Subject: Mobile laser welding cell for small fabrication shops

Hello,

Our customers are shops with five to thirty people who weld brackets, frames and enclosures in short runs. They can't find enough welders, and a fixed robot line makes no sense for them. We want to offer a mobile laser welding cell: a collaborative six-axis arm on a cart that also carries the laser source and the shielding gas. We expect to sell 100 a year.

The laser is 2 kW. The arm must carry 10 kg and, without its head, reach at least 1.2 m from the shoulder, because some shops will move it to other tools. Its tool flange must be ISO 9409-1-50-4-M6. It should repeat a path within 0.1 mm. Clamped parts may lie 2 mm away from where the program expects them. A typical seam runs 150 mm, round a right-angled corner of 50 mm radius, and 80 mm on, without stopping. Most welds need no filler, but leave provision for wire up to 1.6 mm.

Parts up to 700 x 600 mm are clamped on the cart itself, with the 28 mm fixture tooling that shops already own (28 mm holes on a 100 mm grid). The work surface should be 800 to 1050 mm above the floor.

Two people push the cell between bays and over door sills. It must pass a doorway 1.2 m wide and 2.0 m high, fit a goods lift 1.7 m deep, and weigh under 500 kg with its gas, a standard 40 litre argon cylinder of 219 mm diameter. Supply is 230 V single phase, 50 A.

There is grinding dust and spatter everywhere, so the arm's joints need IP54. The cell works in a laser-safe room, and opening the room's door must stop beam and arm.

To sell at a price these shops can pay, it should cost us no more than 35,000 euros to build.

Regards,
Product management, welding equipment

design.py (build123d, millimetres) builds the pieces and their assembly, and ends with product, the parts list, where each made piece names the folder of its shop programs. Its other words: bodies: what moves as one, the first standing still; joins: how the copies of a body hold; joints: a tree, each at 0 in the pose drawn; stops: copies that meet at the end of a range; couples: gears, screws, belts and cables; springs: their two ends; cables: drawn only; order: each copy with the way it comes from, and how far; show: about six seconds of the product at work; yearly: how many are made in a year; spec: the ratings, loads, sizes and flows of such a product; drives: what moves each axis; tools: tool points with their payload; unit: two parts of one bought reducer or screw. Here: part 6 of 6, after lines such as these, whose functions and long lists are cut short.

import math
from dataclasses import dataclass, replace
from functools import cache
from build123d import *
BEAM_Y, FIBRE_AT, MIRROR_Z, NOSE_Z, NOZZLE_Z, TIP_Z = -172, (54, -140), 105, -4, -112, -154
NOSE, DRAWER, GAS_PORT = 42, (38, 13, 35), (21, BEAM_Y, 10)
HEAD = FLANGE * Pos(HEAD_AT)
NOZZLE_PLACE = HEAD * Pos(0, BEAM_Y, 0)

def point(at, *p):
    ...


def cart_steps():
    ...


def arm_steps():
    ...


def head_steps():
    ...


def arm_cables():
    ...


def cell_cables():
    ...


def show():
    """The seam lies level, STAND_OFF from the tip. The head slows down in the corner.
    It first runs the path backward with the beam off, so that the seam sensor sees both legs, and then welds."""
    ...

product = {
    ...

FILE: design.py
    # 230 V 50 A: mains cord (3 x 10 mm2), gland, lockable main switch, and the main breaker in the closed switch box; from there the laser (36 A, through the contactor) and, through the 10 A control breaker, the arm controller (6 A) and the two supplies.
    # Earth: the cord's core goes to the earth terminals, which earth the rail. From there a wire goes to the stud of the tray, of the top, of each panel of the cabinet, of the switch box and of its lid,
    # and to the earth terminal of each supply; laser and controller have it as the third core of their cords. That takes 14 of the 16 ways. The wires of door and lid are long enough to set these aside.
    # 48 V 24 A: arm controller, foot connector, then the red and black pair from driver board to driver board: 2.5 mm2 in 24 A terminals to J3, 1 mm2 behind a 12 A fuse on each wrist board, 0.22 mm2 to the tool board's 1 A fuse; blue is the CAN pair.
    # The controller slows the path so that the drives together stay under 24 A; that lets J2 lift the full load at full reach at 150 degrees a second.
    # Each driver board feeds its motor (three leads; 19 A and 30 A for 2 s on J1 and J2, 9 and 14 A on J3, 4 and 8 A on the wrist), its brake solenoid (white; 48 V chopped to 24 V) and its two read heads (grey; 5 V).
    # Both rings are absolute: the motor's gives the commutation from the start and the fine angle, and the output's tells the motor's turn.
    # The tool board gives 24 V 1 A and four lines to the tool connector (green).
    # 24 V 5 A and 12 V 2 A: control supply; safety relay, contactor coil, fan, and through the laser's terminals the wire feeder, seam sensor, camera and monitor. Pendant and touch computer hang on the controller.
    # +15 V and -15 V 3 A: scanner supply; through the laser's terminals and the bundle to the two mirror drives (red and yellow). A lead from the controller starts beam and gas, and in a program with filler the wire.
    # Seam data: the sensor's Ethernet lead (dark grey) runs through the bundle to its own socket on the controller, which corrects the path by it.
    # Enable, 24 V: the laser works from its robot interface, and nothing has to touch the work. It fires only while the safety relay's two channels, the controller's start,
    # the interlock of the fibre's plug (white), and the head's ready and cover glass contacts (grey) are all closed.
    # Stop (yellow, two channels each): the cabinet's mushroom, the pendant's (through the controller's stop output), the laser's, and the door switch of the laser room (at the room socket) go to the safety relay, as do start and reset.
    # The relay opens the laser's interlock and contactor and the controller's stop input. The drives then halt the arm, the 48 V is cut, and the pins fall between the claws.
    # If the power fails at speed, the pins stop the stars and the clutches brake the arm. At the start each motor turns its star off the pin before that is drawn.
    # The bundle carries fibre (yellow), argon (blue), the wire's liner and the head's leads. Leads that run in one sheath are one cable
    # Clamps grip it under the rear beam and at the head, and two ties on the upper arm. Within CELL_LIMITS and at bends of BUNDLE_R, the shoulder draws 330 mm through the trumpet at most,
    # and the hanging loop can give 740; from the upper tie to the head's clamp it needs 1370 at most, and 1420 lie there, the spare in the loop at the elbow.
    "cables": arm_cables() + cell_cables(),
    "order": cart_steps() + arm_steps() + head_steps(),
    "show": show(),
    "spec": {"grams": 440000,  # an estimate: arm 38.5 kg, head 6, top 120, cart 110, laser 60, cylinder 60, other units 40
             "volts": 230, "watts": 9000, "flows": [{"of": "argon", "bar": 0.5, "in": point(HEAD, GAS_PORT[0] + 12, *GAS_PORT[1:]), "out": point(NOZZLE_PLACE, 0, 0, TIP_Z + 2), "bore": 4}]},
}
